We build robots that work inside vacuum chambers, and we need a servo motor for one of their axes that runs in the vacuum itself. Ordinary motors gas out, and they cook because no air carries their heat away. Think 400 W: 1.27 N m all day, 3.81 N m peak, 3,000 rpm, on our three-phase 220 V drive. The drive reads a resolver (7 V, 10 kHz) and a Pt1000 in the winding. No brake needed. We'd take about 300 a year.

It bolts onto the usual 60 mm square servo face: pilot 50 h6 and 3 high, four 5.5 holes on a 70 circle, shaft 14 h6 x 30 with a 5 mm key on it and an M5 thread in its end. Expect 180 N sideways halfway along the shaft end and 90 N along it, either way. Behind the face you have 145 mm. Stay inside the 60 mm square, except on one side, where the cables may stand up by 15 mm. Keep it under 2.5 kg with its plugs. Power and signals leave on separate leads with round size 20 plugs, 7 and 9 pins, to suit our harness.

It sits in high vacuum, on a cooled plate that never goes above 50 °C, and that plate is all the cooling you get. We bake the chamber at up to 180 °C with the motor switched off. Plastics, resin and grease that stay in the chamber have to pass ASTM E595, and no pocket may hold air and leak it for days. On the bench it should meet IP40. Somebody will pull on a lead sooner or later, so it has to take a 100 N tug, and a damaged lead mustn't mean a new winding.

---

**What the vacuum asks for**

The face, shaft, voltage and ratings are given. Three things are hard: getting the heat out through the flange alone, surviving 180 °C with mixed metals, and leaving no shut pocket of air. The motor is therefore open to the chamber. A sealed can would need a rotating seal, which leaks and wears. A 0.3 mm gap round the shaft does the job instead.

**Motor size inside the square**

A stator 56 mm across leaves 2 mm of housing at the flats. The rotor is 34 in diameter and 56 long, so its volume is 51 cm3. Rated torque needs a gap shear of 1.27 / (2 x 51e-6) = 12.5 kPa, and peak torque 37 kPa, both ordinary for strong magnets.

Twelve slots and ten poles let each coil sit on one tooth. The alternative is a four-pole winding whose coils span three slots. Its mean turn is at least 174 mm against 136, its end turns cross, and it loses about a tenth more heat even after credit for its better winding factor. The tooth coils win.

A phase is four coils of 42 turns: 168 x 0.136 = 22.8 m of 0.475 mm wire, or 2.2 ohms cold. The estimate is 29.5 V per 1,000 rpm, so 89 V at full speed, well inside 220 V.

**Moving 78 W to the plate**

Rated torque takes about 2.7 A. With the winding at 135 °C a phase has 3.2 ohms, so the copper loses 3 x 2.7² x 3.2 = 70 W. Iron adds perhaps 8 W.

All of it crosses the 13.5 mm of housing between stack and flange, about 800 mm2 in section. In 304 (16 W/mK) that costs 82 K; in 6061-T6 (167 W/mK) it costs 8 K. Copper would be better still, but housing and flange hold about 89 cm3, and copper adds 0.56 kg to a motor estimated at 2.1 kg, which breaks the limit. So both are bare 6061-T6. Anodising would hold water and insulate the earth. Shield, cover and cable blocks lie off the heat's way and are 304.

I estimate 0.55 K/W from winding to mounting face, and as much again for the two bolted joints. On a 50 °C plate the winding reaches 50 + 78 x 1.1 = 136 °C. The joints are the least certain part of that sum.

**Holding a steel stack in warm aluminium**

The housing grows off the stack by 56 x 11.6e-6 = 0.00065 mm a kelvin. A shrink of 0.09 stays shut up to about 159 °C. It strains the wall by 0.09 / 56, which is 111 MPa on average and 111 x 3.3 / 2 = some 180 MPa at the flats (2 mm thick against a mean of about 3.3), against roughly 240 MPa yield. A tighter fit would eat that margin in the cold.

Since a bake-out opens the fit, every sheet has a 3.9 mm tab in a 4 mm keyway, placed behind a tooth where the wall is thick. Alumina-filled epoxy, poured under vacuum, ties the end turns to the wall and fills the slots. PTFE liners and wedges insulate them, and PPS insulators carry the coils over the stack's ends.

**A rotor that can't shed magnets or hold gas**

Twenty samarium-cobalt arcs sit in two rows between ribs of the core. The rows stand 3 degrees apart against cogging. One sheet makes both rows, because its poles stand 1.5 degrees off its tab and the second pack is turned over. A 0.3 mm sleeve of 304 is shrunk over magnets and balance rings, leaving a 0.4 mm air gap. Holes in the rings vent the channels between the magnets.

**Bearings in a seat that grows**

The bearings are 84.5 mm apart. With 180 N at mid shaft end, the front one carries 180 x 109 / 84.5 = 232 N and the rear one 52 N. A 6202 and a 6001, with handbook static ratings of some 3.7 and 2.4 kN, take that easily; their bores follow from the shaft. Both are 440C with PFPE grease and C3 play.

The front bearing locates the shaft. Its ring would creep in a warm aluminium seat, so the seat is 10.8 deep for an 11 mm ring, and a sprung retainer always meets the ring before the flange. The retainer's screws stand at 21.5 mm radius, so they go in past the rotor with 1.65 mm beside their heads, and a driver can follow.

At the rear a wave spring preloads both bearings with 120 N, above the 90 N thrust. The frame outgrows the shaft by an estimated 0.0013 mm a kelvin. At 120 °C the spring (about 141 N/mm) is down to some 102 N, before its own load tolerance.

The shaft is 420, hardened and ground. Bending is worst at the relief between front bearing and collar, 14.5 mm across: 52 N x 79 mm = 4.1 N m, and 4.1 N m / 299 mm3 = 14 MPa. Even tripled for the notch, that is far below what hardened 420 endures, over 300 MPa.

**Resolver and leads**

A frameless size 15 resolver sits in the rear of the shield. A key clocks its rotor, and three clamps let its stator turn to electrical zero.

Wires soldered straight to the winding would be simpler, but a torn lead would then cost a stator. Each lead ends in a keyed inner plug, one mating with a socket potted into the stator, the other with a socket on the resolver. A ferrule rated at 150 N is crimped on each lead, and its flange is shut in a steel block on the body's top. Earth has its own screw in the housing, under the power block, so the shield comes off freely.

**Ways out for the gas**

Every screw in the body is drilled through. Three windows in the shield join the stator's room with the cover's, and a 0.8 mm hole in the cover's end opens to the chamber. It lies in a notch, so a wall behind the motor can't shut it. Round plugs come without a vent, and the 5 cm3 or so of air behind each insert could leak for days, so each plug's shell has a 0.8 mm hole as well.

**Making 300 a year**

Castings would need patterns or dies and their pores hold gas, so the body is cut from bar and plate. The housing is milled first and then bored to size in one chucking, because cutting its outside would move a 2 mm wall. The flange's bearing seat and spigot share a chucking. Sheets are another matter: 48,000 for stators and 33,600 for rotors pay for stamping dies. The end insulators are moulded. Plugs, bearings, resolver, magnets and screws are bought.

**Order of assembly, and service**

The stator is wound, shrunk into the housing at 160 °C and potted round a mandrel. The rotor is bonded, ground, sleeved, ground again, magnetised and balanced. Bearings, retainer and flange go onto it. The power lead is plugged in and its block set over it, and the rotor is guided into the stator on a fixture, since the magnets pull hard. Shield, resolver, signal lead, cover and signal block follow.

A signal lead is changed with its block and the cover off. A power lead also needs the shield off, with the shaft held central, and the resolver's zero checked afterwards.

**Check against the brief**

- 1.27 N m lasting on a 50 °C plate: 136 °C estimated against a limit of 200 °C for the winding; to be tested in vacuum. A bore at the top of its tolerance (0.03 wide) lets go of the stack from about 112 °C, and the stack then runs warmer until it touches again. If the housing gets that warm, the tolerance must be narrowed.
- 3.81 N m peak: about 8.3 A at 0.46 N m/A; to be tested. 3,000 rpm on 220 V: met on the voltage estimate.
- Mounting face, shaft and thread: met (pilot 49.99 x 3, four 5.5 holes on 70, shaft 13.995 x 30, key 5 wide, M5). Plugs: size 20 with 7 and 9 pins; the harness's series and pin layout must be asked of the buyer.
- Resolver and Pt1000: met; the first is ordered for 7 V and 10 kHz, the second lies between two coils.
- 180 N sideways: met, by the sums above. 90 N along the shaft: the front bearing carries it either way. From about 184 °C the spring falls below 90 N, and the shaft can then shift within the front bearing's play. The spring's tolerance may bring this on in normal running; it must be got from the maker, and the shim thickened to suit.
- Length: met, 129 mm of 145. Square: met by the body, and the blocks stand up 13 mm of 15; the signal lead leaves at 45 degrees, so it stays inside only if it is bent forwards and tied beside the power block, and a clip for that isn't in the model yet.
- Mass: about 2.1 kg estimated; to be weighed.
- 180 °C bake-out: the resolver, the lowest of the pieces with a stated limit, stands 200 °C, but the round plugs and the leads state none and must be ordered for 180 °C; the stack then has 0.014 mm of play, or 0.044 in the widest bore, and relies on tab and resin. To be tested.
- E595 and pump-down: the body's rooms and the round plugs are vented. Resin to E595 alone would leave the rest unproven, so every other plastic, rubber, glue, varnish and grease that stays in the chamber, the leads' included, is ordered to E595 too, which may raise their price. Both are to be tested, the plugs with the harness's halves on, since these shut their mouths.
- IP40: met; the openings are 0.3 and 0.8 mm, against a 1 mm probe.
- 100 N tug: the ferrule is rated at 150 N, but it pulls on the block through a rubber bush, and how far that gives is to be tested.
- Lead change without a new winding: met, though the power lead takes real dismantling.

design.py (build123d, millimetres) builds the pieces and their assembly, and ends with product, the parts list, where each made piece names the folder of its shop programs. Its other words: bodies: what moves as one, the first standing still; joins: how the copies of a body hold; joints: a tree, each at 0 in the pose drawn; loose: taken away before the rest moves; flexible: thin and springy; cables: drawn only; order: each copy with the way it comes from, and how far; show: about six seconds of the product at work; stands: false if it is held, hung or bolted down; mounted: what a wall, door or bench holds; in_place: wound, tied or threaded where it sits; yearly: how many are made in a year; spec: the ratings, loads, sizes and flows of such a product; drives: what moves each axis; tools: tool points with their payload; tolerances: datums, sizes and fits that matter, by piece. Part 1 of 2:

FILE: design.py
"""Vacuum servo motor, 60 mm frame, 400 W, ten poles, with resolver.

Round pieces are built about z, with y up; in the product that z lies along x, from the mounting face to the rear.
"""
import math
from collections import namedtuple

from build123d import *


# ---- Frame section, shared by flange, housing, shield and cover
FRAME = 60
HALF = FRAME / 2
LOBE = 20  # half width of a flat, out to the corner relief
RELIEF_R = 4.5  # clears the head of an M5 mounting screw
EDGE_R = 2
LEAD_IN, EDGE_BREAK = 0.5, 0.3
SPIGOT_PLAY = 0.04  # off each spigot
TIE = (16.5, 26)  # the body screws stand in a pinwheel; the cover's in its mirror image
NOTCH_R = 3.2
PITCH = {2.5: 0.45, 3: 0.5, 5: 0.8, 8: 1}
TAP_DRILL = {2.5: 2.05, 3: 2.5, 5: 4.2}
CLEARANCE = {2.5: 2.9, 3: 3.4}
BODY_SCREW, SMALL_SCREW = 3, 2.5
THREAD_DEPTH, DRILL_DEPTH = 9.5, 11.5  # blind M3 holes
SCREW_VENT_D = 0.8  # through every screw, so that no blind hole keeps air
SAFETY_WASHER = {2.5: (2.7, 4.8, 0.45), 3: (3.2, 5.5, 0.45), 8: (8.4, 13, 0.8)}  # serrated, under every head and the nut

# ---- Front flange: 60 mm servo face, pilot 50 h6, holes 5.5 on PCD 70
FLANGE_T, EAR_T, EAR_R = 11.5, 8, 5
MOUNT_PCD, MOUNT_HOLE = 70, 5.5
PILOT_D, PILOT_H = 49.99, 3
PILOT_RELIEF_W, PILOT_RELIEF_DEPTH = 0.9, 0.3
RECESS_D, RECESS_DEPTH = 30, 4.5  # its floor lies 1.5 behind the shaft's shoulder, clear of a hub that is drawn home
FLANGE_NOTCH_DEPTH = 3.8
SHAFT_GAP_D, FRONT_WALL = 15.6, 1  # open gap in place of a lip seal
KIDNEY_R, KIDNEY_W, KIDNEY_ARC, KIDNEY_DEPTH = 22.6, 6.6, 86, 12.8  # pockets round the bearing seat

# ---- Bearings (bore, outside, width, outside of the inner ring)
Bearing = namedtuple("Bearing", "bore outside width split")
FRONT_BEARING = Bearing(15, 35, 11, 21.4)  # 6202, locating
REAR_BEARING = Bearing(12, 28, 8, 17.1)  # 6001, floating
SEAT_PLAY, JOURNAL_PRESS = 0.01, 0.005  # H7 seats, k5 journals
X_FRONT_BEARING, X_REAR_BEARING = 4, 90
BEARING_PROUD, SEAT_DEPTH_BAND = 0.2, 0.03  # the front outer ring stands out of its seat, so that the retainer clamps it even at its least width and hot
X_RETAINER = X_FRONT_BEARING + FRONT_BEARING.width
X_FLANGE_END = X_RETAINER - BEARING_PROUD
RETAINER_T, RETAINER_ID, RETAINER_OD, RETAINER_EAR_R, RETAINER_FILLET = 1.5, 30.5, 40, 4.5, 2
RETAINER_SCREW_R, RETAINER_ANGLES = 21.5, (90, 210, 330)
SHIM_ID, SHIM_OD, SHIM_T = 20, 27.9, 0.3  # DIN 988, chosen to leave the spring its room
WAVE_ID, WAVE_OD, WAVE_T, WAVES = 23, 27.6, 0.4, 4
WAVE_ROOM, WAVE_SQUEEZE = 2, 0.3  # its 120 N preload both bearings
CIRCLIP_GROOVE_D, CIRCLIP_GROOVE_W, CIRCLIP_T, CIRCLIP_BAND = 14.3, 1.1, 1, 1.8  # DIN 471 15 x 1

# ---- Housing
HOUSING_L = 84
X_HOUSING = FLANGE_T
X_SHIELD = X_HOUSING + HOUSING_L
FRONT_BORE, STATOR_BORE, REAR_BORE = 55, 56, 56.4
UNDERCUT_W, UNDERCUT_DEPTH = 1.3, 0.2  # at the stator's shoulder
STATOR_KEYWAY_ANGLE, STATOR_KEYWAY_W, STATOR_KEYWAY_DEPTH, STATOR_KEYWAY_MOUTH_D = 300, 4, 1.3, 5.4  # behind a tooth, where the wall is thick
GROOVES, GROOVE_FIRST, GROOVE_PITCH, GROOVE_DEPTH = 8, 9.8, 1, 0.35

# ---- Rear shield
SHIELD_T, SHIELD_NOTCH_DEPTH = 8, 4
X_COVER = X_SHIELD + SHIELD_T
SHIELD_SPIGOT_L, COVER_SPIGOT_L = 2.5, 1.5
BOSS_D, BOSS_L, SHIELD_BORE = 32, 6, 22.5
WIRE_ROOM_D, WIRE_ROOM_DEPTH = 53, 5
WINDOW_R, WINDOW_W, WINDOW_ARC = 23, 6.4, 70  # between the resolver's clamps, so that the stator's room is pumped out past the bearing

# ---- Rear cover
COVER_L, COVER_NOTCH_DEPTH = 25.5, 5
X_END = X_COVER + COVER_L
COVER_BORE, COVER_BORE_L, COVER_END_BORE, COVER_WALL = 55, 19.5, 53, 2.5
COVER_REGISTER_L, COVER_RAMP_L, COVER_ROOM_D = 2.5, 2, 56.4
COVER_DISH_D, COVER_DISH_DEPTH = 40, 1  # inside its end
VENT_NOTCH_W, VENT_NOTCH_DEPTH, VENT_AT = 9, 1.5, (-24, -5.5)
VENT_D = 0.8  # in the plugs' shells too; keeps out the 1 mm probe of IP40

# ---- Cable blocks: built on their underside, x from the front face
BLOCK_W, BLOCK_TOP_W, BLOCK_H, BLOCK_SIDE_H, BLOCK_R, BLOCK_FRONT_R = 31.4, 24.6, 13, 5.3, 3, 0.8
BLOCK_SCREW_Y, BLOCK_SEAT_H, BLOCK_SEAT_W = 12.5, 5, 6
LEAD_D, LEAD_H = 5, 4.4
LEAD_ARCH_W = 5.2  # open below, so that the block comes down over the connected lead
CHAMBER_L, CHAMBER_W, CHAMBER_H, CHAMBER_R, CHAMBER_WALL, CHANNEL_W = 4.4, 10.6, 2 * LEAD_H, 1.6, 2, 6.2
BUSH_D, BUSH_L = 9.6, 3.5  # its rubber is squeezed by 17 % between block and body, and by 0.3 lengthwise
FERRULE_D, FERRULE_T, FERRULE_AF, FERRULE_L, FERRULE_BORE = 8.4, 1.2, 5.8, 4, 4.4  # flange, and hexagon as crimped into jacket and screen
FERRULE_START = CHAMBER_WALL + CHAMBER_L - FERRULE_T
FERRULE_END = FERRULE_START + FERRULE_T + FERRULE_L
WIRE_HOLE_D, GROMMET_SEAT_D, GROMMET_SEAT_DEPTH, BEND_ROOM_D = 7, 9.6, 0.7, 8
GROMMET_D, GROMMET_BORE, GROMMET_L, GROMMET_BRIM_D, GROMMET_BRIM_T = 6.9, 5.8, 2.2, 9.4, 0.6  # the block covers its brim
Block = namedtuple("Block", "x length screw corner mouth heading hole earthed")  # the lead enters at mouth and runs along heading to the hole
POWER_BLOCK = Block(69, 23, 15.3, 0, (0, 0), 0, 18, True)
SIGNAL_BLOCK = Block(X_COVER, 20.5, 13.7, 9.7, (3.8, 9.8), -45, 13.7, False)
X_POWER_HOLE = POWER_BLOCK.x + POWER_BLOCK.hole

# ---- Earth: a screw of its own in the housing, under the power block and in that block's plan
EARTH_AT, EARTH_HEADING = (5.6, -9.7), 20
EARTH_BOSS_D, EARTH_BOSS_H = 6, 2  # lengthens the thread in the aluminium, and stands inside the block
LUG_T, LUG_D, LUG_BARREL_D, LUG_REACH, LUG_BARREL_L = 0.8, 6, 3, 9, 4.5
LOCK_WASHER = (3.2, 6, 0.4)  # DIN 6797 M3, captive on the earth screw
LUG_ROOM_D, LUG_WAY_W, EARTH_ROOM_L, EARTH_ROOM_W = 6.6, 4, 9, 8

# ---- Stator: 12 slots; u runs out along a tooth, v across it
SLOTS, STATOR_SHEETS, STATOR_SHEET_T = 12, 160, 0.35
STACK_L = STATOR_SHEETS * STATOR_SHEET_T  # both packs are made up to this length by a sheet more or less
X_STACK = 25
STATOR_ID, STATOR_SHRINK = 34.8, 0.09  # the fit stays shut, and passes the heat, in a housing that is warm from the rated torque
STATOR_TAB_W, STATOR_TAB_H, STATOR_TAB_R = 3.9, 1, 0.3  # keys the stack to the housing, which grows off it in a bake-out
TOOTH_W, SHOE_U, YOKE_U, TIP, SLOT_R = 4.4, 18.7, 24.8, (18, 3.7), 0.5
FIRST_TOOTH = 150
LINER_T, LINER_OVERHANG = 0.25, 1  # it lines the slot from tip to tip, and laps the end insulators
WEDGE_W, WEDGE_EDGE, WEDGE_FOOT_T, WEDGE_WEB_T, WEDGE_WEB_R = 4.2, 0.35, 0.9, 1, 22.6
INSULATOR_T, INSULATOR_H, INSULATOR_OD, INSULATOR_WALL, FINGER_R = 1.8, 4.8, 53.6, 1.2, 0.8
POST_T, INSULATOR_PLAY, DRAFT = 1.1, 0.1, 1
COIL_U, COIL_BUILD = (19.1, 24.3), (1.85, 2.95)  # 42 turns of 0.475 wire, wound tight on liners and insulators
X_POTTING, X_POTTING_END = 19.2, 87.4
SCOOP_R, SCOOP_DEPTH = 24, 1  # in the resin, under the power cores' hole
SCREW_ROOM_DEPTH = 5.3  # from the housing's top, 0.75 past the tips of the power block's screws
SENSOR_D, SENSOR_L, SENSOR_R, SENSOR_SLOT = 1.2, 8, 24.2, 1  # in the slot after that tooth, between a coil of U and one of W
X_SENSOR, SENSOR_SLEEVE_T = 66, 0.4
PHASES = ((1, 0, 7, 6), (11, 10, 5, 4), (2, 3, 8, 9))  # the teeth of U, V and W, from the lead to the star point
# Teeth 0, 3, 4, 7, 8 and 11 are wound one way round, and the others the opposite way.

# ---- Rotor: 10 poles in two rows
POLES, ROTOR_SHEETS, ROTOR_SHEET_T, ROW_OFFSET = 10, 112, 0.5, 3
ROTOR_D, SLEEVE_T, SLEEVE_SHRINK, SLEEVE_LEAD_IN, BOND = 34, 0.3, 0.04, 0.1, 0.04
CORE_D, RIB_W, RIB_H = 27.6, 0.8, 0.6
CORE_HOLE_D, CORE_HOLE_R = 3.5, 10.8
TAB_W, TAB_H = 2.94, 1
MAGNET_ARC, MAGNET_EDGE, MAGNET_STOCK = 32, 1.15, 0.1  # the stock is ground off the crowns on the rotor
MAGNET_L = 27.5  # each row lies against its ring; the gap between the rows takes up the scatter of packs and magnets, and links the channels
RING_T, RING_VENT_D, RING_VENT_R = 3, 1.5, 15.1
RING_D = ROTOR_D - 2 * SLEEVE_T + SLEEVE_SHRINK  # rings and magnets are ground to it together
SLEEVE_L = STACK_L + 2 * RING_T

# ---- Resolver, size 15
X_RESOLVER, RESOLVER_L = 102, 16
RESOLVER_D, RESOLVER_RIM, RESOLVER_BODY_D, RESOLVER_ID = 37, 3.5, 33.6, 21
RESOLVER_ROTOR_D, RESOLVER_BORE = 20.4, 9.52
CLAMP_SCREW_R, CLAMP_ANGLES = 21, (30, 150, 270)
CLAMP_D, CLAMP_T, CLAMP_FOOT_D, CLAMP_FOOT_H = 8, 1.5, 4.8, 0.4
NUT_D, NUT_AF, NUT_T = 8, 13, 6.8  # tightened to 4 N m, which puts 80 MPa on the shoulder
RESOLVER_KEY_W, RESOLVER_KEY_L, RESOLVER_KEYWAY_DEPTH, X_RESOLVER_KEY = 2, 8, 1.2, 109  # DIN 6885 A 2 x 2 x 8
RESOLVER_KEY_PLAY, RESOLVER_KEY_ROOM = 0.02, 0.2

# ---- Inner connectors: built about the mouth, x outward, y the way the plug goes in, z along the shaft
Connector = namedtuple("Connector", "width thick wall foot socket_l nose_l grip_l rib x r angle sense cores")  # each core is a diameter, x and z
POWER_WIRE, COIL_WIRE, SIGNAL_WIRE, SENSOR_WIRE = 1.4, 0.8, 0.7, 0.5
WINDING_CONNECTOR = Connector(12.4, 5.2, 0.8, 1.2, 10, 5, 6, (2.7, 1), 93.8, 21.3, 176, 1,
                              [*[(POWER_WIRE, 0, z) for z in (-4.2, -1.7, 0.8)], *[(SIGNAL_WIRE, x, 4.3) for x in (0.8, -0.8)]])
RESOLVER_CONNECTOR = Connector(5.6, 4.2, 0.6, 0, 7, 4, 4, (0.65, 0.4), 115, 18.7, 215, -1, [(SIGNAL_WIRE, x, z) for z in (-1.3, 0, 1.3) for x in (0.65, -0.65)])
CONNECTOR_PLAY, BARB_H, BARB_L, BARB_W = 0.05, 0.35, 1.2, 1.2

# ---- Shaft: end 14 h6 x 30 with key DIN 6885 A 5 x 5 x 20; z = 0 in the mounting face
OUTPUT_D, OUTPUT_L = 13.995, 30
KEY_W, KEY_L, KEYWAY_DEPTH, X_KEY = 5, 20, 3, -18
KEY_PRESS = 0.02  # keyways P9
END_THREAD, END_THREAD_DEPTH, END_DRILL_DEPTH = 5, 15, 18
COLLAR_D, CORE_SEAT_D, REAR_SHOULDER_D = 19, 16, 15.8
X_CORE_SEAT, X_CORE_SEAT_END = X_STACK - RING_T, 87
TAB_SLOT_W, TAB_SLOT_DEPTH = 3, 1.2
X_THREAD, X_SHAFT_END, THREAD_RELIEF_D, THREAD_RELIEF_W = 115.5, 125.8, 6.4, 2
SHAFT_RELIEF_W, SHAFT_RELIEF_DEPTH = 0.9, 0.25
SHOULDER_BREAK = 0.2  # leaves a face for the hub

# ---- Shaft cap: it is stretched by 0.4 over shaft and key, so it sits above the axis
CAP_TIP_D, CAP_ROOT_D, CAP_BORE, CAP_L, CAP_WALL, CAP_FLANGE_D, CAP_RISE = 18.6, 20, 16, 30.5, 1, 23.5, 1.2

# ---- Plugs: round, shell size 20, built from the mouth back along z; each pair is a diameter and a length
Plug = namedtuple("Plug", "barrel nut body back boot pins pin_r pin_d key screw at heading")
POWER_PLUG = Plug((16.5, 10), (26.5, 17), (20, 26.5), (22.5, 8), (14.5, 32), 7, 4, 1.5, 0, 20, (200.2, 14), 2.5)
SIGNAL_PLUG = Plug((18.6, 7.5), (27.5, 15.5), (22, 21), (24, 7), (14, 29), 9, 5, 1, 60, -35, (244.7, -7.5), 11)
PLUG_WALL, PLUG_KEY, INSERT_DEPTH, INSERT_L, PIN_SETBACK = 1.1, 0.8, 6, 10, 2
PLUG_SEAM_W, PLUG_SEAM_DEPTH, PLUG_WAIST = 0.8, 0.4, 0.7  # the body has narrowed fully at this share of its length

LOW = (Align.CENTER, Align.CENTER, Align.MIN)
HIGH = (Align.CENTER, Align.CENTER, Align.MAX)


def polar(r, angle):
    return r * math.cos(math.radians(angle)), r * math.sin(math.radians(angle))


def turned(point, angle):
    c, s = polar(1, angle)
    return point[0] * c - point[1] * s, point[0] * s + point[1] * c


QUARTERS = (0, 90, 180, 270)
TIE_HOLES = [turned(TIE, a) for a in QUARTERS]
COVER_HOLES = [turned((-TIE[0], TIE[1]), a) for a in QUARTERS]
MOUNT_HOLES = [polar(MOUNT_PCD / 2, 45 + a) for a in QUARTERS]
RETAINER_HOLES = [polar(RETAINER_SCREW_R, a) for a in RETAINER_ANGLES]
CLAMP_HOLES = [polar(CLAMP_SCREW_R, a) for a in CLAMP_ANGLES]
STATOR_KEYWAY_AT = polar(STATOR_BORE / 2, STATOR_KEYWAY_ANGLE)
GROOVE_HEIGHTS = [side * (GROOVE_FIRST + k * GROOVE_PITCH) for side in (1, -1) for k in range(GROOVES)]
TOOTH_ANGLES = [FIRST_TOOTH + k * 360 / SLOTS for k in range(SLOTS)]
SLOT_ANGLES = [angle + 180 / SLOTS for angle in TOOTH_ANGLES]
POLE_ANGLES = [90 + ROW_OFFSET / 2 + k * 360 / POLES for k in range(POLES)]
GAP_ANGLES = [angle + 180 / POLES for angle in POLE_ANGLES]


def in_block(block, along, across=0):
    """A point of a block's plan, measured along its lead from the mouth."""
    x, y = turned((along, across), block.heading)
    return block.mouth[0] + x, block.mouth[1] + y


SIGNAL_HOLE = in_block(SIGNAL_BLOCK, SIGNAL_BLOCK.hole)


# ---------------------------------------------------------------- sketches that pieces share

def half_section(points):
    """A closed outline of (radius, z) points, to be revolved about z."""
    with BuildSketch(Plane.XZ) as section:
        with BuildLine():
            Polyline(*points, close=True)
        make_face()
    return section.sketch


def frame_section(z=0):
    with BuildSketch(Plane.XY.offset(z)) as section:
        Rectangle(FRAME, 2 * LOBE)
        Rectangle(2 * LOBE, FRAME)
        fillet([v for v in section.vertices() if math.isclose(abs(v.X), abs(v.Y))], RELIEF_R)
        fillet([v for v in section.vertices() if math.isclose(max(abs(v.X), abs(v.Y)), HALF)], EDGE_R)
    return section.sketch


def corner_notches(z, hand):
    """Seats for four screw heads, open to the flat and to the corner relief. hand: 1 for the body screws, -1 for the cover's."""
    size = 4 * NOTCH_R + 2
    centre = (hand * (TIE[0] - NOTCH_R + size / 2), TIE[1] - NOTCH_R + size / 2)
    with BuildSketch(Plane.XY.offset(z)) as notches:
        with Locations(*[turned(centre, a) for a in QUARTERS]):
            RectangleRounded(size, size, NOTCH_R)
    return notches.sketch


def kidney_section(r, width, arc, screw_angles, z=0):
    """Three curved slots, each midway between two screws."""
    with BuildSketch(Plane.XY.offset(z)) as kidneys:
        for angle in screw_angles:
            with BuildLine(mode=Mode.PRIVATE):
                spine = CenterArc((0, 0), r, angle + 60 - arc / 2, arc)
            SlotArc(spine.edge(), width)
    return kidneys.sketch


def on_stator_key(width, height, z=0):
    """A rectangle across the stator's seat, at its keyway, that reaches so far out."""
    with BuildSketch(Plane.XY.offset(z)) as section:
        with PolarLocations(STATOR_BORE / 2, 1, STATOR_KEYWAY_ANGLE):
            Rectangle(2 * height, width)
    return section.sketch


def slot_corners():
    """One stator slot about +x, from the bore round to the bore."""
    half_pitch = 180 / SLOTS
    side = [turned(p, -half_pitch) for p in (TIP, (SHOE_U, TOOTH_W / 2), (YOKE_U, TOOTH_W / 2))]
    side.insert(0, (STATOR_ID / 2 - 1, side[0][1]))
    return [*side, (YOKE_U / polar(1, half_pitch)[0], 0), *[(x, -y) for x, y in reversed(side)]]


def slot_section():
    with BuildSketch() as slot:
        Polygon(*slot_corners(), align=None)
        fillet([v for v in slot.vertices() if v.X > slot_corners()[1][0] + 0.1], SLOT_R)
    return slot.sketch


# ---------------------------------------------------------------- body

def flange_outside():
    """Turned outline of the pilot and of the spigot, as (radius, z)."""
    pilot, spigot = PILOT_D / 2, (FRONT_BORE - SPIGOT_PLAY) / 2
    return ([(pilot - LEAD_IN, -PILOT_H), (pilot, LEAD_IN - PILOT_H), (pilot, 0)],
            [(spigot - LEAD_IN, X_FLANGE_END), (spigot, X_FLANGE_END - LEAD_IN), (spigot, FLANGE_T)])


def flange_inside():
    """Bored outline from the front and from the rear, each down to the shaft gap."""
    recess, seat, floor = RECESS_D / 2, (FRONT_BEARING.outside + SEAT_PLAY) / 2, RECESS_DEPTH - PILOT_H
    return ([(recess + EDGE_BREAK, -PILOT_H), (recess, EDGE_BREAK - PILOT_H), (recess, floor), (SHAFT_GAP_D / 2, floor)],
            [(seat + LEAD_IN, X_FLANGE_END), (seat, X_FLANGE_END - LEAD_IN), (seat, X_FRONT_BEARING), (recess, X_FRONT_BEARING),
             (recess, floor + FRONT_WALL), (SHAFT_GAP_D / 2, floor + FRONT_WALL)])


def make_front_flange():
    with BuildPart() as flange:
        with BuildSketch():
            RectangleRounded(FRAME, FRAME, EAR_R)
        extrude(amount=EAR_T)
        extrude(frame_section(EAR_T), FLANGE_T - EAR_T)
        for outline in flange_outside():
            revolve(half_section([(0, outline[0][1]), *outline, (0, outline[-1][1])]), Axis.Z)
        with BuildSketch():  # relief at the pilot's foot
            Circle(PILOT_D / 2 + 1)
            Circle(PILOT_D / 2 - PILOT_RELIEF_DEPTH, mode=Mode.SUBTRACT)
        extrude(amount=-PILOT_RELIEF_W, mode=Mode.SUBTRACT)
        front, rear = flange_inside()
        revolve(half_section([(0, -PILOT_H), *front, *reversed(rear), (0, X_FLANGE_END)]), Axis.Z, mode=Mode.SUBTRACT)
        extrude(kidney_section(KIDNEY_R, KIDNEY_W, KIDNEY_ARC, RETAINER_ANGLES, X_FLANGE_END), -KIDNEY_DEPTH, mode=Mode.SUBTRACT)
        with BuildSketch():  # seats of the screw heads, open to the edge
            for angle in QUARTERS:
                with Locations(turned((TIE[0], TIE[1] + NOTCH_R), angle)):
                    SlotCenterToCenter(2 * NOTCH_R, 2 * NOTCH_R, rotation=90 + angle)
        extrude(amount=FLANGE_NOTCH_DEPTH, mode=Mode.SUBTRACT)
        with Locations(*[Pos(*at) * Rot(X=180) for at in MOUNT_HOLES]):
            CounterSinkHole(MOUNT_HOLE / 2, MOUNT_HOLE / 2 + EDGE_BREAK, counter_sink_angle=90)
        with Locations(*TIE_HOLES):
            Hole(CLEARANCE[BODY_SCREW] / 2)
        with Locations(*[(x, y, X_FLANGE_END) for x, y in RETAINER_HOLES]):
            Hole(TAP_DRILL[BODY_SCREW] / 2, DRILL_DEPTH)
            Hole(BODY_SCREW / 2, THREAD_DEPTH)
    return flange.part


def housing_inside():
    """Bored outline from the rear; z = 0 is the housing's front face."""
    front, seat, rear, shoulder = FRONT_BORE / 2, STATOR_BORE / 2, REAR_BORE / 2, X_STACK - X_HOUSING
    return [(rear + EDGE_BREAK, HOUSING_L), (rear, HOUSING_L - EDGE_BREAK), (rear, shoulder + STACK_L + 1), (seat, shoulder + STACK_L),
            (seat, shoulder), (front, shoulder), (front, LEAD_IN), (front + LEAD_IN, 0)]


def make_housing():
    shoulder = X_STACK - X_HOUSING
    with BuildPart() as housing:
        extrude(frame_section(), HOUSING_L)
        with BuildSketch():  # two bands of vee grooves on each side
            with Locations(*[(x, y) for x in (-HALF, HALF) for y in GROOVE_HEIGHTS]):
                RegularPolygon(GROOVE_DEPTH, 4)
        extrude(amount=HOUSING_L, mode=Mode.SUBTRACT)
        revolve(half_section([(0, HOUSING_L), *housing_inside(), (0, 0)]), Axis.Z, mode=Mode.SUBTRACT)
        with Locations((0, 0, shoulder)):
            Cylinder(STATOR_BORE / 2 + UNDERCUT_DEPTH, UNDERCUT_W, align=LOW, mode=Mode.SUBTRACT)
        extrude(on_stator_key(STATOR_KEYWAY_W, STATOR_KEYWAY_DEPTH), HOUSING_L, mode=Mode.SUBTRACT)
        with Locations((*STATOR_KEYWAY_AT, HOUSING_L)):  # lead-in for the stack's tab
            Cone(0, STATOR_KEYWAY_MOUTH_D / 2, STATOR_KEYWAY_MOUTH_D / 2, align=HIGH, mode=Mode.SUBTRACT)
        with Locations(*[Pos(x, y, HOUSING_L) for x, y in TIE_HOLES], *[Pos(x, y) * Rot(X=180) for x, y in TIE_HOLES]):
            Cylinder(TAP_DRILL[BODY_SCREW] / 2, DRILL_DEPTH, align=HIGH, mode=Mode.SUBTRACT)
            Cylinder(BODY_SCREW / 2, THREAD_DEPTH, align=HIGH, mode=Mode.SUBTRACT)
        with Locations(Pos(0, HALF, X_POWER_HOLE - X_HOUSING) * Rot(X=-90)):
            CounterBoreHole(WIRE_HOLE_D / 2, GROMMET_SEAT_D / 2, GROMMET_SEAT_DEPTH, HALF / 2)
        with Locations(Pos(EARTH_AT[1], HALF, POWER_BLOCK.x + EARTH_AT[0] - X_HOUSING) * Rot(X=-90)):
            Cylinder(EARTH_BOSS_D / 2, EARTH_BOSS_H, align=LOW)
            Cylinder(BODY_SCREW / 2, HALF, mode=Mode.SUBTRACT)
        with BuildSketch(Plane.XZ.offset(-HALF)):  # under the power block
            with Locations(*[(side * BLOCK_SCREW_Y, POWER_BLOCK.x + POWER_BLOCK.screw - X_HOUSING) for side in (1, -1)]):
                Circle(SMALL_SCREW / 2)
        extrude(amount=HALF / 2, mode=Mode.SUBTRACT)
    return housing.part


def shield_outside():
    """Turned outline of the boss with the housing's spigot, and of the cover's spigot; z = 0 lies on the housing."""
    boss, front, rear, top = BOSS_D / 2, (REAR_BORE - SPIGOT_PLAY) / 2, (COVER_BORE - SPIGOT_PLAY) / 2, SHIELD_T + COVER_SPIGOT_L
    return ([(boss - EDGE_BREAK, -BOSS_L), (boss, EDGE_BREAK - BOSS_L), (boss, -SHIELD_SPIGOT_L), (front - LEAD_IN, -SHIELD_SPIGOT_L), (front, LEAD_IN - SHIELD_SPIGOT_L), (front, 0)],
            [(rear - EDGE_BREAK, top), (rear, top - EDGE_BREAK), (rear, SHIELD_T)])


def shield_inside():
    """Bored outline of the bearing pocket and of the resolver's seat."""
    pocket, seat, top = (REAR_BEARING.outside + SEAT_PLAY) / 2, (RESOLVER_D + SPIGOT_PLAY) / 2, SHIELD_T + COVER_SPIGOT_L
    spring_floor, resolver_floor = X_REAR_BEARING + REAR_BEARING.width + SHIM_T + WAVE_ROOM - X_SHIELD, X_RESOLVER - X_SHIELD
    return ([(pocket + LEAD_IN, -BOSS_L), (pocket, LEAD_IN - BOSS_L), (pocket, spring_floor), (SHIELD_BORE / 2, spring_floor)],
            [(seat + EDGE_BREAK, top), (seat, top - EDGE_BREAK), (seat, resolver_floor), (SHIELD_BORE / 2, resolver_floor)])


def make_rear_shield():
    with BuildPart() as shield:
        extrude(frame_section(), SHIELD_T)
        extrude(corner_notches(SHIELD_T, 1), -SHIELD_NOTCH_DEPTH, mode=Mode.SUBTRACT)
        for outline in shield_outside():
            revolve(half_section([(0, outline[0][1]), *outline, (0, outline[-1][1])]), Axis.Z)
        front, rear = shield_inside()
        revolve(half_section([(0, -BOSS_L), *front, *reversed(rear), (0, rear[0][1])]), Axis.Z, mode=Mode.SUBTRACT)
        with BuildSketch(Plane.XY.offset(WIRE_ROOM_DEPTH)):  # room for the power cores and their plug
            Circle(WIRE_ROOM_D / 2)
            Circle(BOSS_D / 2, mode=Mode.SUBTRACT)
        extrude(amount=-WIRE_ROOM_DEPTH - SHIELD_SPIGOT_L, mode=Mode.SUBTRACT)
        extrude(kidney_section(WINDOW_R, WINDOW_W, WINDOW_ARC, CLAMP_ANGLES), SHIELD_T + COVER_SPIGOT_L, mode=Mode.SUBTRACT)
        with Locations(*TIE_HOLES):
            Hole(CLEARANCE[BODY_SCREW] / 2)
        with Locations(*COVER_HOLES):
            Hole(BODY_SCREW / 2)
        with Locations(*CLAMP_HOLES):
            Hole(SMALL_SCREW / 2)
    return shield.part


def cover_inside():
    """Bored outline from the open end, which is z = 0: the register, the wider room behind it, and the end."""
    bore, room, end, dish, floor = COVER_BORE / 2, COVER_ROOM_D / 2, COVER_END_BORE / 2, COVER_DISH_D / 2, COVER_L - COVER_WALL
    return ([(bore + LEAD_IN, 0), (bore, LEAD_IN)],
            [(bore, COVER_REGISTER_L), (room, COVER_REGISTER_L + COVER_RAMP_L), (room, COVER_BORE_L)],
            [(end, COVER_BORE_L), (end, floor), (dish, floor), (dish, floor + COVER_DISH_DEPTH), (0, floor + COVER_DISH_DEPTH)])


def make_rear_cover():
    block_z = SIGNAL_BLOCK.x - X_COVER
    register, room, end = cover_inside()
    with BuildPart() as cover:
        extrude(frame_section(), COVER_L)
        revolve(half_section([(0, 0), *register, *room, *end]), Axis.Z, mode=Mode.SUBTRACT)
        extrude(corner_notches(COVER_L, -1), -COVER_NOTCH_DEPTH, mode=Mode.SUBTRACT)
        with BuildSketch(Plane.XY.offset(COVER_L)):  # notch that keeps the vent open against a wall
            with Locations((-HALF, VENT_AT[1])):
                SlotCenterToCenter(2 * (HALF + VENT_AT[0] - VENT_NOTCH_W / 4), VENT_NOTCH_W)
        extrude(amount=-VENT_NOTCH_DEPTH, mode=Mode.SUBTRACT)
        with Locations(*COVER_HOLES):
            Hole(CLEARANCE[BODY_SCREW] / 2)
        with Locations(VENT_AT):
            Hole(VENT_D / 2)
        with Locations(Pos(SIGNAL_HOLE[1], HALF, block_z + SIGNAL_HOLE[0]) * Rot(X=-90)):
            CounterBoreHole(WIRE_HOLE_D / 2, GROMMET_SEAT_D / 2, GROMMET_SEAT_DEPTH, HALF / 2)
        with BuildSketch(Plane.XZ.offset(-HALF)):  # under the signal block
            with Locations(*[(side * BLOCK_SCREW_Y, block_z + SIGNAL_BLOCK.screw) for side in (1, -1)]):
                Circle(SMALL_SCREW / 2)
        extrude(amount=HALF / 2, mode=Mode.SUBTRACT)
    return cover.part


def block_plan(block):
    half = BLOCK_W / 2
    far_corner = [(block.corner, half), (0, half - block.corner)] if block.corner else [(0, half)]
    with BuildSketch() as plan:
        Polygon((0, -half), (block.length, -half), (block.length, half), *far_corner, align=None)
        fillet(plan.vertices().group_by(Axis.X)[-1], BLOCK_R)
        fillet(plan.vertices().filter_by_position(Axis.X, 0, block.corner), BLOCK_FRONT_R)
    return plan.sketch


def on_lug(along):
    """A point of the power block's plan, measured along the earth lug from its eye."""
    x, y = polar(along, EARTH_HEADING)
    return EARTH_AT[0] + x, EARTH_AT[1] + y


def chamber_plan(block):
    """A cross slot for the bush and the ferrule's flange, and a channel that keeps its hexagon from turning and leads on to the hole."""
    start = CHAMBER_WALL + CHAMBER_L
    with BuildSketch() as plan:
        with Locations(in_block(block, CHAMBER_WALL + CHAMBER_L / 2)):
            RectangleRounded(CHAMBER_L, CHAMBER_W, CHAMBER_R, rotation=block.heading)
        with Locations(in_block(block, (start + block.hole) / 2)):
            SlotCenterToCenter(block.hole - start, CHANNEL_W, rotation=block.heading)
        if block.earthed:  # rooms for the earth screw, the lug's barrel and the loop of its core
            with Locations(EARTH_AT):
                Circle(LUG_ROOM_D / 2)
            with Locations(on_lug(LUG_REACH / 2 + 1)):
                SlotCenterToCenter(LUG_REACH + 2, LUG_WAY_W, rotation=EARTH_HEADING)
            with Locations((block.hole + (CHANNEL_W - EARTH_ROOM_L) / 2, (CHANNEL_W / 2 - EARTH_ROOM_W) / 2)):
                RectangleRounded(EARTH_ROOM_L, EARTH_ROOM_W + CHANNEL_W / 2, CHAMBER_R)
        else:  # room for the cores' bend
            with Locations(in_block(block, block.hole)):
                Circle(BEND_ROOM_D / 2)
    return plan.sketch


def cable_block(block):
    side = [(BLOCK_W / 2, 0), (BLOCK_W / 2, BLOCK_SIDE_H), (BLOCK_TOP_W / 2, BLOCK_H)]
    with BuildPart() as body:
        with BuildSketch(Plane.YZ):
            Polygon(*side, *[(-y, z) for y, z in reversed(side)], align=None)
        extrude(amount=block.length)
        extrude(block_plan(block), BLOCK_H, mode=Mode.INTERSECT)
        extrude(chamber_plan(block), CHAMBER_H, mode=Mode.SUBTRACT)
        with BuildSketch(Plane((*block.mouth, 0), x_dir=(0, 0, 1), z_dir=(*polar(1, block.heading), 0))):  # arch for the lead
            SlotCenterToCenter(2 * LEAD_H, LEAD_ARCH_W)
        extrude(amount=FERRULE_START, mode=Mode.SUBTRACT)
        with BuildSketch(Plane.XY.offset(BLOCK_SEAT_H)):  # seats of the screw heads, open to the side
            with Locations(*[(block.screw, side * (BLOCK_SCREW_Y + BLOCK_SEAT_W / 2)) for side in (1, -1)]):
                SlotCenterToCenter(BLOCK_SEAT_W, BLOCK_SEAT_W, rotation=90)
        extrude(amount=BLOCK_H, mode=Mode.SUBTRACT)
        with Locations(*[(block.screw, side * BLOCK_SCREW_Y) for side in (1, -1)]):
            Hole(CLEARANCE[SMALL_SCREW] / 2)
    return body.part


def make_power_block():
    return cable_block(POWER_BLOCK)


def make_signal_block():
    return cable_block(SIGNAL_BLOCK)


def ring(bore, outside, height):
    with BuildPart() as part:
        with BuildSketch():
            Circle(outside / 2)
            Circle(bore / 2, mode=Mode.SUBTRACT)
        extrude(amount=height)
    return part.part


def make_cable_clamp_bush():
    """Seals the arch, and presses the ferrule's flange on the block, which earths the screen."""
    return ring(LEAD_D, BUSH_D, BUSH_L)


def make_wire_grommet():
    with BuildPart() as grommet:
        Cylinder(GROMMET_BRIM_D / 2, GROMMET_BRIM_T, align=LOW)
        Cylinder(GROMMET_D / 2, GROMMET_L, align=HIGH)
        Hole(GROMMET_BORE / 2)
        chamfer(grommet.edges().filter_by(GeomType.CIRCLE).group_by(Axis.Z)[0].sort_by(SortBy.RADIUS)[-1], EDGE_BREAK)
    return grommet.part


def retainer_section():
    with BuildSketch() as plate:
        Circle(RETAINER_OD / 2)
        with PolarLocations(RETAINER_SCREW_R / 2, len(RETAINER_ANGLES), RETAINER_ANGLES[0]):
            SlotCenterToCenter(RETAINER_SCREW_R, 2 * RETAINER_EAR_R)
        fillet([v for v in plate.vertices() if math.isclose(math.hypot(v.X, v.Y), RETAINER_OD / 2) and v.X < RETAINER_OD / 2 - 0.01], RETAINER_FILLET)
        Circle(RETAINER_ID / 2, mode=Mode.SUBTRACT)
        with Locations(*RETAINER_HOLES):
            Circle(CLEARANCE[BODY_SCREW] / 2, mode=Mode.SUBTRACT)
    return plate.sketch


def make_bearing_retainer():
    with BuildPart() as retainer:
        extrude(retainer_section(), RETAINER_T)
    return retainer.part


def make_resolver_clamp():
    """The brim bears on the resolver's rim; the foot is 0.1 short of the shield, so the clamp tips onto its heel and always grips."""
    with BuildPart() as clamp:
        Cylinder(CLAMP_D / 2, CLAMP_T, align=LOW)
        Cylinder(CLAMP_FOOT_D / 2, CLAMP_FOOT_H, align=HIGH)
        Hole(CLEARANCE[SMALL_SCREW] / 2)
    return clamp.part


# ---------------------------------------------------------------- stator

def make_stator_lamination():
    slot, tab = slot_section(), on_stator_key(STATOR_TAB_W, STATOR_TAB_H)
    with BuildPart() as sheet:
        with BuildSketch() as outline:
            Circle((STATOR_BORE + STATOR_SHRINK) / 2)
            add(tab)
            fillet(outline.vertices().sort_by_distance((0, 0, 0))[-2:], STATOR_TAB_R)
            Circle(STATOR_ID / 2, mode=Mode.SUBTRACT)
            with PolarLocations(0, SLOTS, SLOT_ANGLES[0]):
                add(slot, mode=Mode.SUBTRACT)
        extrude(amount=STATOR_SHEET_T)
    return sheet.part


def liner_corners():
    """The liner's outer face, which lies on the slot's wall, from tooth tip to tooth tip."""
    return [Vector(p) for p in slot_corners()[1:-1]]


def make_slot_liner():
    # Liners and wedges are etched, so that the resin takes
    with BuildPart() as liner:
        with BuildSketch():
            with BuildLine():
                FilletPolyline(*liner_corners(), radius=SLOT_R)
                offset(amount=LINER_T, side=Side.LEFT)
            make_face()
        extrude(amount=STACK_L + 2 * LINER_OVERHANG, dir=(0, 0, 1))
    return liner.part


def wedge_corners():
    """A T about +x: its foot lies on the liner's lips and shuts the slot, and its web parts the two coils."""
    tip, root = liner_corners()[:2]
    lip = (root - tip).normalized()
    heel = tip + Vector(-lip.Y, lip.X) * LINER_T
    toe = heel + lip * ((-WEDGE_W / 2 - heel.Y) / lip.Y)
    side = [(heel.X, heel.Y), (toe.X, toe.Y), (toe.X + WEDGE_EDGE, toe.Y), (heel.X + WEDGE_FOOT_T, -WEDGE_WEB_T / 2), (WEDGE_WEB_R, -WEDGE_WEB_T / 2)]
    return [*side, *[(x, -y) for x, y in reversed(side)]]


def make_slot_wedge():
    with BuildPart() as wedge:
        with BuildSketch():
            Polygon(*wedge_corners(), align=None)
        extrude(amount=STACK_L + 2 * LINER_OVERHANG)
    return wedge.part


def make_end_insulator():
    """Lies on the end of the stack: a finger on each tooth, with a post and a wall that keep the coil in."""
    finger_w, post_u = TOOTH_W - 2 * INSULATOR_PLAY, SHOE_U - POST_T / 2
    with BuildPart() as tooth:
        with Locations((post_u, 0)):
            Box(POST_T, finger_w, INSULATOR_H, align=LOW)
            Box(YOKE_U + 2 * INSULATOR_PLAY - post_u, finger_w, INSULATOR_T, align=(Align.MIN, Align.CENTER, Align.MIN))
        draft(tooth.faces().filter_by(Axis.Z, reverse=True), Plane.XY, DRAFT)
        fillet(tooth.edges().filter_by(Axis.X).filter_by_position(Axis.Z, INSULATOR_T - 0.1, INSULATOR_T + 0.1), FINGER_R)
    with BuildPart() as insulator:
        with BuildSketch():
            Circle(INSULATOR_OD / 2)
            RegularPolygon(YOKE_U + INSULATOR_PLAY, SLOTS, major_radius=False, rotation=180 / SLOTS, mode=Mode.SUBTRACT)
        extrude(amount=INSULATOR_T)
        wall, lean = INSULATOR_OD / 2, polar(INSULATOR_H - INSULATOR_T, DRAFT)[1]
        revolve(half_section([(wall, INSULATOR_T), (wall - lean, INSULATOR_H), (wall - INSULATOR_WALL + lean, INSULATOR_H), (wall - INSULATOR_WALL, INSULATOR_T)]), Axis.Z)
        with PolarLocations(0, SLOTS, TOOTH_ANGLES[0]):
            add(tooth.part)
    return insulator.part


COIL_WINDOW = (TOOTH_W + 2 * LINER_T, STACK_L + 2 * INSULATOR_T)


def make_coil():
    """Round a tooth along +x, centred on the stack."""
    with BuildPart() as coil:
        for u, build in zip(COIL_U, COIL_BUILD):
            with BuildSketch(Plane.YZ.offset(u)):
                RectangleRounded(COIL_WINDOW[0] + 2 * build, COIL_WINDOW[1] + 2 * build, FINGER_R + build)
        loft(ruled=True)
        with BuildSketch(Plane.YZ):
            RectangleRounded(*COIL_WINDOW, FINGER_R)
        extrude(amount=YOKE_U, mode=Mode.SUBTRACT)
    return coil.part


def make_temperature_sensor():
    with BuildPart() as sensor:
        Cylinder(SENSOR_D / 2, SENSOR_L, align=LOW)
    return sensor.part


X_SOCKET_FOOT = WINDING_CONNECTOR.x - WINDING_CONNECTOR.width / 2 - WINDING_CONNECTOR.foot


def make_sensor_sleeve():
    """Shut at its tip, it covers the sensor and both its wires right up to the winding's socket."""
    with BuildPart() as sleeve:
        with Locations((0, 0, -SENSOR_SLEEVE_T)):
            Cylinder(SENSOR_D / 2 + SENSOR_SLEEVE_T, X_SOCKET_FOOT - X_SENSOR + SENSOR_SLEEVE_T, align=LOW)
        Cylinder(SENSOR_D / 2, X_SOCKET_FOOT - X_SENSOR, align=LOW, mode=Mode.SUBTRACT)
    return sleeve.part


def make_stator_potting():
    """Cast round a mandrel in the housing: it fills the slots and the keyway and ties both rings of end turns to the wall; z = 0 is the mounting face."""
    bore, x_rear, slot, socket = STATOR_ID / 2, X_STACK + STACK_L, slot_section(), WINDING_CONNECTOR
    wall = [(r, z + X_HOUSING) for r, z in housing_inside()[2:4]]
    liner, wedge, coil, insulator = make_slot_liner(), make_slot_wedge(), make_coil(), make_end_insulator()
    with BuildPart() as resin:
        extrude(on_stator_key(STATOR_KEYWAY_W, STATOR_KEYWAY_DEPTH, X_POTTING), X_POTTING_END - X_POTTING)
        with Locations(Rot(Z=STATOR_KEYWAY_ANGLE) * Pos(Z=X_STACK)):  # the stack's tabs
            Box(STATOR_BORE + 2 * STATOR_TAB_H, FRAME, STACK_L, align=LOW, mode=Mode.SUBTRACT)
        with BuildSketch(Plane.XY.offset(X_STACK)):
            with PolarLocations(0, SLOTS, SLOT_ANGLES[0]):
                add(slot)
            Circle(bore, mode=Mode.SUBTRACT)
        extrude(amount=STACK_L)
        revolve(half_section([(bore, X_POTTING), (FRONT_BORE / 2, X_POTTING), (FRONT_BORE / 2, X_STACK), (bore, X_STACK)]), Axis.Z)
        revolve(half_section([(bore, X_POTTING_END), (REAR_BORE / 2, X_POTTING_END), *wall, (bore, x_rear)]), Axis.Z)
        with Locations(Pos(Z=X_STACK) * Rot(Y=180), Pos(Z=x_rear)):
            add(insulator, mode=Mode.SUBTRACT)
        for part, z, angles in ((liner, X_STACK - LINER_OVERHANG, SLOT_ANGLES), (wedge, X_STACK - LINER_OVERHANG, SLOT_ANGLES), (coil, X_STACK + STACK_L / 2, TOOTH_ANGLES)):
            with Locations(*[Pos(Z=z) * Rot(Z=angle) for angle in angles]):
                add(part, mode=Mode.SUBTRACT)
        with Locations((*polar(SENSOR_R, SLOT_ANGLES[SENSOR_SLOT]), X_SENSOR - SENSOR_SLEEVE_T)):
            Cylinder(SENSOR_D / 2 + SENSOR_SLEEVE_T, X_SOCKET_FOOT - X_SENSOR + SENSOR_SLEEVE_T, align=LOW, mode=Mode.SUBTRACT)
        with Locations(Rot(Z=socket.angle) * Pos(socket.r, socket.socket_l / 2, X_SOCKET_FOOT)):
            Box(socket.thick, socket.socket_l, socket.width, align=LOW, mode=Mode.SUBTRACT)
        with Locations(Pos(0, HALF, X_POWER_HOLE) * Rot(X=-90)):  # left by a plug in the power cores' hole
            Cylinder(WIRE_HOLE_D / 2, GROMMET_SEAT_DEPTH + GROMMET_L + 0.1, align=HIGH, mode=Mode.SUBTRACT)
        with Locations(*[Pos(side * BLOCK_SCREW_Y, HALF, POWER_BLOCK.x + POWER_BLOCK.screw) * Rot(X=-90) for side in (1, -1)]):  # and by those in the threads
            Cylinder(SMALL_SCREW / 2, SCREW_ROOM_DEPTH, align=HIGH, mode=Mode.SUBTRACT)
        with Locations((0, SCOOP_R, X_POTTING_END)):
            Box(GROMMET_BORE, HALF, SCOOP_DEPTH, align=(Align.CENTER, Align.MIN, Align.MAX), mode=Mode.SUBTRACT)
    return resin.part


# ---------------------------------------------------------------- rotor

def shaft_steps():
    """Diameter, start and end of each step, from the output end."""
    return [(OUTPUT_D, -OUTPUT_L, 0),
            (FRONT_BEARING.bore + JOURNAL_PRESS, 0, X_RETAINER),
            (COLLAR_D, X_RETAINER, X_CORE_SEAT),
            (CORE_SEAT_D, X_CORE_SEAT, X_CORE_SEAT_END),
            (REAR_SHOULDER_D, X_CORE_SEAT_END, X_REAR_BEARING),
            (REAR_BEARING.bore + JOURNAL_PRESS, X_REAR_BEARING, X_RESOLVER),
            (RESOLVER_BORE - 0.02, X_RESOLVER, X_THREAD),
            (NUT_D, X_THREAD, X_SHAFT_END)]


def shaft_grooves():
    """Root diameter, start and width: the circlip's groove, the grinding reliefs and the thread's relief."""
    output, front, _, core, _, rear, resolver, _ = shaft_steps()
    reliefs = [(d, end - SHAFT_RELIEF_W) for d, _, end in (output, front)] + [(d, start) for d, start, _ in (core, rear, resolver)]
    return [(CIRCLIP_GROOVE_D, X_FRONT_BEARING - CIRCLIP_GROOVE_W, CIRCLIP_GROOVE_W),
            *[(round(d - 2 * SHAFT_RELIEF_DEPTH, 1), start, SHAFT_RELIEF_W) for d, start in reliefs],
            (THREAD_RELIEF_D, X_THREAD, THREAD_RELIEF_W)]

def shaft_outline():
    """(radius, z) from the output end, with a lead-in wherever something is pushed on."""
    output, front, collar, core, shoulder, rear, resolver, thread = shaft_steps()
    rising = lambda d, start, end, c: [(d / 2 - c, start), (d / 2, start + c), (d / 2, end)]
    falling = lambda d, start, end, c: [(d / 2, start), (d / 2, end - c), (d / 2 - c, end)]
    return [*rising(*output, LEAD_IN), *rising(*front, SHOULDER_BREAK), (collar[0] / 2, collar[1]), (collar[0] / 2, collar[2]),
            (core[0] / 2, core[1]), (core[0] / 2, core[2] - LEAD_IN), *falling(*shoulder, EDGE_BREAK),
            *falling(*rear, EDGE_BREAK), *falling(*resolver, EDGE_BREAK), *falling(*thread, LEAD_IN)]


def shaft_keyways():
    """The seat's diameter, and the keyway's middle, length, width and depth."""
    output, *_, resolver, _ = shaft_steps()
    return [(output[0], X_KEY, KEY_L, KEY_W - KEY_PRESS, KEYWAY_DEPTH),
            (resolver[0], X_RESOLVER_KEY, RESOLVER_KEY_L, RESOLVER_KEY_W - KEY_PRESS, RESOLVER_KEYWAY_DEPTH)]


def make_shaft():
    with BuildPart() as shaft:
        revolve(half_section([(0, -OUTPUT_L), *shaft_outline(), (0, X_SHAFT_END)]), Axis.Z)
        for root, start, width in shaft_grooves():
            revolve(half_section([(root / 2, start), (COLLAR_D, start), (COLLAR_D, start + width), (root / 2, start + width)]), Axis.Z, mode=Mode.SUBTRACT)
        for seat, middle, length, width, depth in shaft_keyways():
            with BuildSketch(Plane.XZ.offset(depth - seat / 2)):
                with Locations((0, middle)):
                    SlotOverall(length, width, rotation=90)
            extrude(amount=-width, mode=Mode.SUBTRACT)
        with BuildSketch(Plane.XZ.offset(TAB_SLOT_DEPTH - CORE_SEAT_D / 2)):  # drives the core's tabs; open to the rear
            with Locations((0, (X_STACK + X_REAR_BEARING) / 2)):
                SlotCenterToCenter(X_REAR_BEARING - X_STACK, TAB_SLOT_W, rotation=90)
        extrude(amount=-TAB_SLOT_W, mode=Mode.SUBTRACT)
        with Locations((0, 0, -OUTPUT_L)):
            Cylinder(TAP_DRILL[END_THREAD] / 2, END_DRILL_DEPTH, align=LOW, mode=Mode.SUBTRACT)
            Cylinder(END_THREAD / 2, END_THREAD_DEPTH, align=LOW, mode=Mode.SUBTRACT)
    return shaft.part


def make_rotor_lamination():
    """The poles stand half the row offset from the tab, so a pack that is turned over makes the second row."""
    bore = (CORE_SEAT_D + BOND) / 2
    with BuildPart() as sheet:
        with BuildSketch():
            Circle(CORE_D / 2)
            with PolarLocations(CORE_D / 2, POLES, GAP_ANGLES[0]):
                Rectangle(2 * RIB_H, RIB_W)
            Circle(bore, mode=Mode.SUBTRACT)
            with Locations((0, bore)):
                Rectangle(TAB_W, 2 * TAB_H)
            with PolarLocations(CORE_HOLE_R, POLES, POLE_ANGLES[0]):
                Circle(CORE_HOLE_D / 2, mode=Mode.SUBTRACT)
        extrude(amount=ROTOR_SHEET_T)
    return sheet.part


def make_magnet():
    """About +x; thin edges make the field sinusoidal."""
    inner, crown, half = CORE_D / 2 + BOND, RING_D / 2 + MAGNET_STOCK, MAGNET_ARC / 2
    with BuildPart() as magnet:
        with BuildSketch():
            with BuildLine():
                seat = ThreePointArc(polar(inner, -half), (inner, 0), polar(inner, half))
                back = ThreePointArc(polar(inner + MAGNET_EDGE, -half), (crown, 0), polar(inner + MAGNET_EDGE, half))
                Line(seat @ 0, back @ 0)
                Line(seat @ 1, back @ 1)
            make_face()
            Circle(RING_D / 2, mode=Mode.INTERSECT)
        extrude(amount=MAGNET_L, dir=(0, 0, 1))
    return magnet.part


def make_magnet_sleeve():
    """Seamless; shrunk on at 300 C, which opens it by 0.16."""
    with BuildPart() as sleeve:
        Cylinder(ROTOR_D / 2, SLEEVE_L, align=LOW)
        Hole(ROTOR_D / 2 - SLEEVE_T)
        chamfer(sleeve.edges().filter_by(GeomType.CIRCLE).group_by(Axis.Z)[0].sort_by(SortBy.RADIUS)[0], SLEEVE_LEAD_IN)
    return sleeve.part


def make_balance_ring():
    """Slides on like the core's sheets and is bonded, with its holes on theirs; the sleeve then grips it."""
    with BuildPart() as disc:
        Cylinder(RING_D / 2, RING_T, align=LOW)
        Hole((CORE_SEAT_D + BOND) / 2)
        chamfer(disc.edges().filter_by(GeomType.CIRCLE), EDGE_BREAK)
        with PolarLocations(CORE_HOLE_R, POLES, POLE_ANGLES[0]):  # vent the core and take balance weights
            Hole(CORE_HOLE_D / 2)
        with PolarLocations(RING_VENT_R, POLES, GAP_ANGLES[0]):  # vent the channels between the magnets
            Hole(RING_VENT_D / 2)
    return disc.part


# ---------------------------------------------------------------- bought parts

def cap_screw(d, length):
    head, key = {2.5: (4.5, 2), 3: (5.5, 2.5)}[d]
    with BuildPart() as screw:
        revolve(half_section([(0, -length), (0.38 * d, -length), (d / 2, 0.12 * d - length), (d / 2, 0), (head / 2, 0), (head / 2, 0.9 * d), (0.45 * head, d), (0, d)]), Axis.Z)
        with BuildSketch(Plane.XY.offset(d)):
            RegularPolygon(key / 2, 6, major_radius=False)
        extrude(amount=-0.55 * d, mode=Mode.SUBTRACT)
        Hole(SCREW_VENT_D / 2)
    return screw.part


def make_retainer_screw():
    """ISO 7380 M3 x 8."""
    with BuildPart() as screw:
        revolve(half_section([(0, -8), (1.15, -8), (1.5, -7.64), (1.5, 0), (2.85, 0), (2.85, 0.25), (2.6, 0.66), (1.25, 1.65), (0, 1.65)]), Axis.Z)
        with BuildSketch(Plane.XY.offset(1.65)):
            RegularPolygon(1, 6, major_radius=False)
        extrude(amount=-1, mode=Mode.SUBTRACT)
        Hole(SCREW_VENT_D / 2)
    return screw.part


def ball_track(bearing, play):
    """The room that the balls sweep."""
    pitch, ball = (bearing.bore + bearing.outside) / 4, 0.29 * (bearing.outside - bearing.bore)
    with BuildSketch(Plane.XZ) as section:
        with Locations((pitch, bearing.width / 2)):
            Circle(ball / 2 + play)
    return section.sketch


def inner_ring(bearing):
    with BuildPart() as part:
        Cylinder(bearing.split / 2, bearing.width, align=LOW)
        Hole(bearing.bore / 2)
        revolve(ball_track(bearing, 0.02), Axis.Z, mode=Mode.SUBTRACT)
    return part.part


def outer_ring(bearing):
    # Balls, cage and shields are one with the outer ring
    with BuildPart() as part:
        Cylinder(bearing.outside / 2, bearing.width, align=LOW)
        chamfer(part.edges().filter_by(GeomType.CIRCLE), EDGE_BREAK)
        Hole(bearing.split / 2 + 0.05)
        revolve(ball_track(bearing, 0), Axis.Z)
    return part.part


def make_circlip():
    root = CIRCLIP_GROOVE_D / 2
    with BuildPart() as clip:
        with BuildSketch():
            with Locations((0, -0.4)):
                Circle(root + CIRCLIP_BAND)
            with PolarLocations(root + CIRCLIP_BAND, 2, 74, 64):
                Circle(1.7)
                Circle(0.85, mode=Mode.SUBTRACT)
            Circle(root, mode=Mode.SUBTRACT)
            Rectangle(1, CIRCLIP_GROOVE_D, align=(Align.CENTER, Align.MIN), mode=Mode.SUBTRACT)
        extrude(amount=CIRCLIP_T)
    return clip.part


def make_wave_spring():
    """Drawn higher than its room, so that it presses; free it is 2.85 high."""
    swing = (WAVE_ROOM + WAVE_SQUEEZE - WAVE_T) / 2
    rim = lambda d: Edge.make_spline([Vector(*polar(d / 2, a), swing * (1 - polar(1, WAVES * a)[0])) for a in range(0, 360, 10)], periodic=True)
    with BuildPart() as spring:
        extrude(Face.make_surface_from_curves(rim(WAVE_ID), rim(WAVE_OD)), WAVE_T, dir=(0, 0, 1))
    return spring.part


def parallel_key(width, length):
    with BuildPart() as key:
        with BuildSketch():
            SlotOverall(length, width)
        extrude(amount=width)
        chamfer(key.edges().group_by(Axis.Z)[0], 0.2)
    return key.part


def make_resolver_rotor():
    with BuildPart() as rotor:
        with BuildSketch():
            Circle(RESOLVER_ROTOR_D / 2)
            Circle(RESOLVER_BORE / 2, mode=Mode.SUBTRACT)
            Rectangle(RESOLVER_KEY_W + RESOLVER_KEY_PLAY, RESOLVER_BORE / 2 - RESOLVER_KEYWAY_DEPTH + RESOLVER_KEY_W + RESOLVER_KEY_ROOM,
                      align=(Align.CENTER, Align.MIN), mode=Mode.SUBTRACT)
        extrude(amount=RESOLVER_L)
    return rotor.part


def make_resolver_stator():
    bore, rim, body = RESOLVER_ID / 2, RESOLVER_D / 2, RESOLVER_BODY_D / 2
    with BuildPart() as stator:
        revolve(half_section([(bore, 0), (rim - 0.4, 0), (rim, 0.4), (rim, RESOLVER_RIM), (body, RESOLVER_RIM), (body, RESOLVER_L), (bore, RESOLVER_L)]), Axis.Z)
    return stator.part


def make_resolver_nut():
    with BuildPart() as nut:
        with BuildSketch():
            RegularPolygon(NUT_AF / 2, 6, major_radius=False)
        extrude(amount=NUT_T)
        flat, corner = NUT_AF / 2, NUT_AF / 2 + 1.1
        revolve(half_section([(NUT_D / 2, 0), (flat, 0), (corner, 0.8), (corner, NUT_T - 0.8), (flat, NUT_T), (NUT_D / 2, NUT_T)]), Axis.Z, mode=Mode.INTERSECT)
    return nut.part


def inner_socket(c):
    # Its contacts are left out
    inward = (Align.CENTER, Align.MIN, Align.CENTER)
    with BuildPart() as socket:
        with Locations((0, 0, -c.foot / 2)):
            Box(c.thick, c.socket_l, c.width + c.foot, align=inward)
        Box(c.thick - 2 * c.wall, c.nose_l, c.width - 2 * c.wall, align=inward, mode=Mode.SUBTRACT)
        with Locations((0, 0, c.rib[0])):  # off centre, so that it keys the plug; it also parts the phases from the sensor
            Box(c.thick, c.nose_l, c.rib[1], align=inward)
        with Locations((c.thick / 2, c.nose_l / 2 - CONNECTOR_PLAY, -c.width / 8)):  # window for the barb
            Box(c.thick, BARB_L + 2 * CONNECTOR_PLAY, BARB_W + 2 * CONNECTOR_PLAY, align=inward, mode=Mode.SUBTRACT)
    return socket.part


def make_resolver_socket():
    with BuildPart() as socket:
        add(inner_socket(RESOLVER_CONNECTOR))
        with Locations((-RESOLVER_CONNECTOR.r, 0)):  # it sits on the resolver's body
            Cylinder(RESOLVER_BODY_D / 2, RESOLVER_L, mode=Mode.SUBTRACT)
    return socket.part


def inner_plug(c):
    # Its contacts are left out
    inward, side = (Align.CENTER, Align.MIN, Align.CENTER), c.thick / 2 - c.wall - CONNECTOR_PLAY
    with BuildPart() as plug:
        Box(2 * side, c.nose_l - CONNECTOR_PLAY, c.width - 2 * (c.wall + CONNECTOR_PLAY), align=inward)
        chamfer(plug.edges().group_by(Axis.Y)[-1], EDGE_BREAK)
        with Locations((0, 0, c.rib[0])):
            Box(c.thick, c.nose_l, c.rib[1] + 2 * CONNECTOR_PLAY, align=inward, mode=Mode.SUBTRACT)
        with Locations((0, -c.grip_l, 0)):
            Box(c.thick - c.wall, c.grip_l, c.width - c.wall, align=inward)
        with BuildSketch(Plane.XY.offset(-c.width / 8)):
            Polygon((side, c.nose_l / 2), (side + CONNECTOR_PLAY + BARB_H, c.nose_l / 2), (side, c.nose_l / 2 + BARB_L), align=None)
        extrude(amount=BARB_W / 2, both=True)
        for d, x, z in c.cores:
            with Locations(Pos(x, -c.grip_l, z) * Rot(X=90)):
                Hole(d / 2 + CONNECTOR_PLAY, c.grip_l / 2)
    return plug.part


def make_lead_ferrule():
    """Crimped onto jacket and screen. Its flange, shut in the block's cross slot, takes pull and push on the lead; its hexagon takes twist."""
    with BuildPart() as ferrule:
        Cylinder(FERRULE_D / 2, FERRULE_T, align=LOW)
        chamfer(ferrule.edges().filter_by(GeomType.CIRCLE), EDGE_BREAK)
        with BuildSketch(Plane.XY.offset(FERRULE_T)):
            RegularPolygon(FERRULE_AF / 2, 6, major_radius=False)
        extrude(amount=FERRULE_L)
        Hole(FERRULE_BORE / 2)
    return ferrule.part


def make_earth_lug():
    with BuildPart() as lug:
        with BuildSketch():
            Circle(LUG_D / 2)
            Rectangle(LUG_REACH, LUG_BARREL_D - 1, align=(Align.MIN, Align.CENTER))
            Circle(BODY_SCREW / 2 + 0.1, mode=Mode.SUBTRACT)
        extrude(amount=LUG_T)
        with BuildSketch(Plane.YZ.offset(LUG_REACH)):
            with Locations((0, LUG_BARREL_D / 2 + 0.1)):
                Circle(LUG_BARREL_D / 2)
                Circle(POWER_WIRE / 2, mode=Mode.SUBTRACT)
        extrude(amount=-LUG_BARREL_L)
    return lug.part


def make_lock_washer():
    bore, outside, thickness = LOCK_WASHER
    with BuildPart() as washer:
        Cylinder(outside / 2, thickness, align=LOW)
        Hole(bore / 2)
        with PolarLocations(outside / 2, 6):
            Hole(outside / 8)
    return washer.part
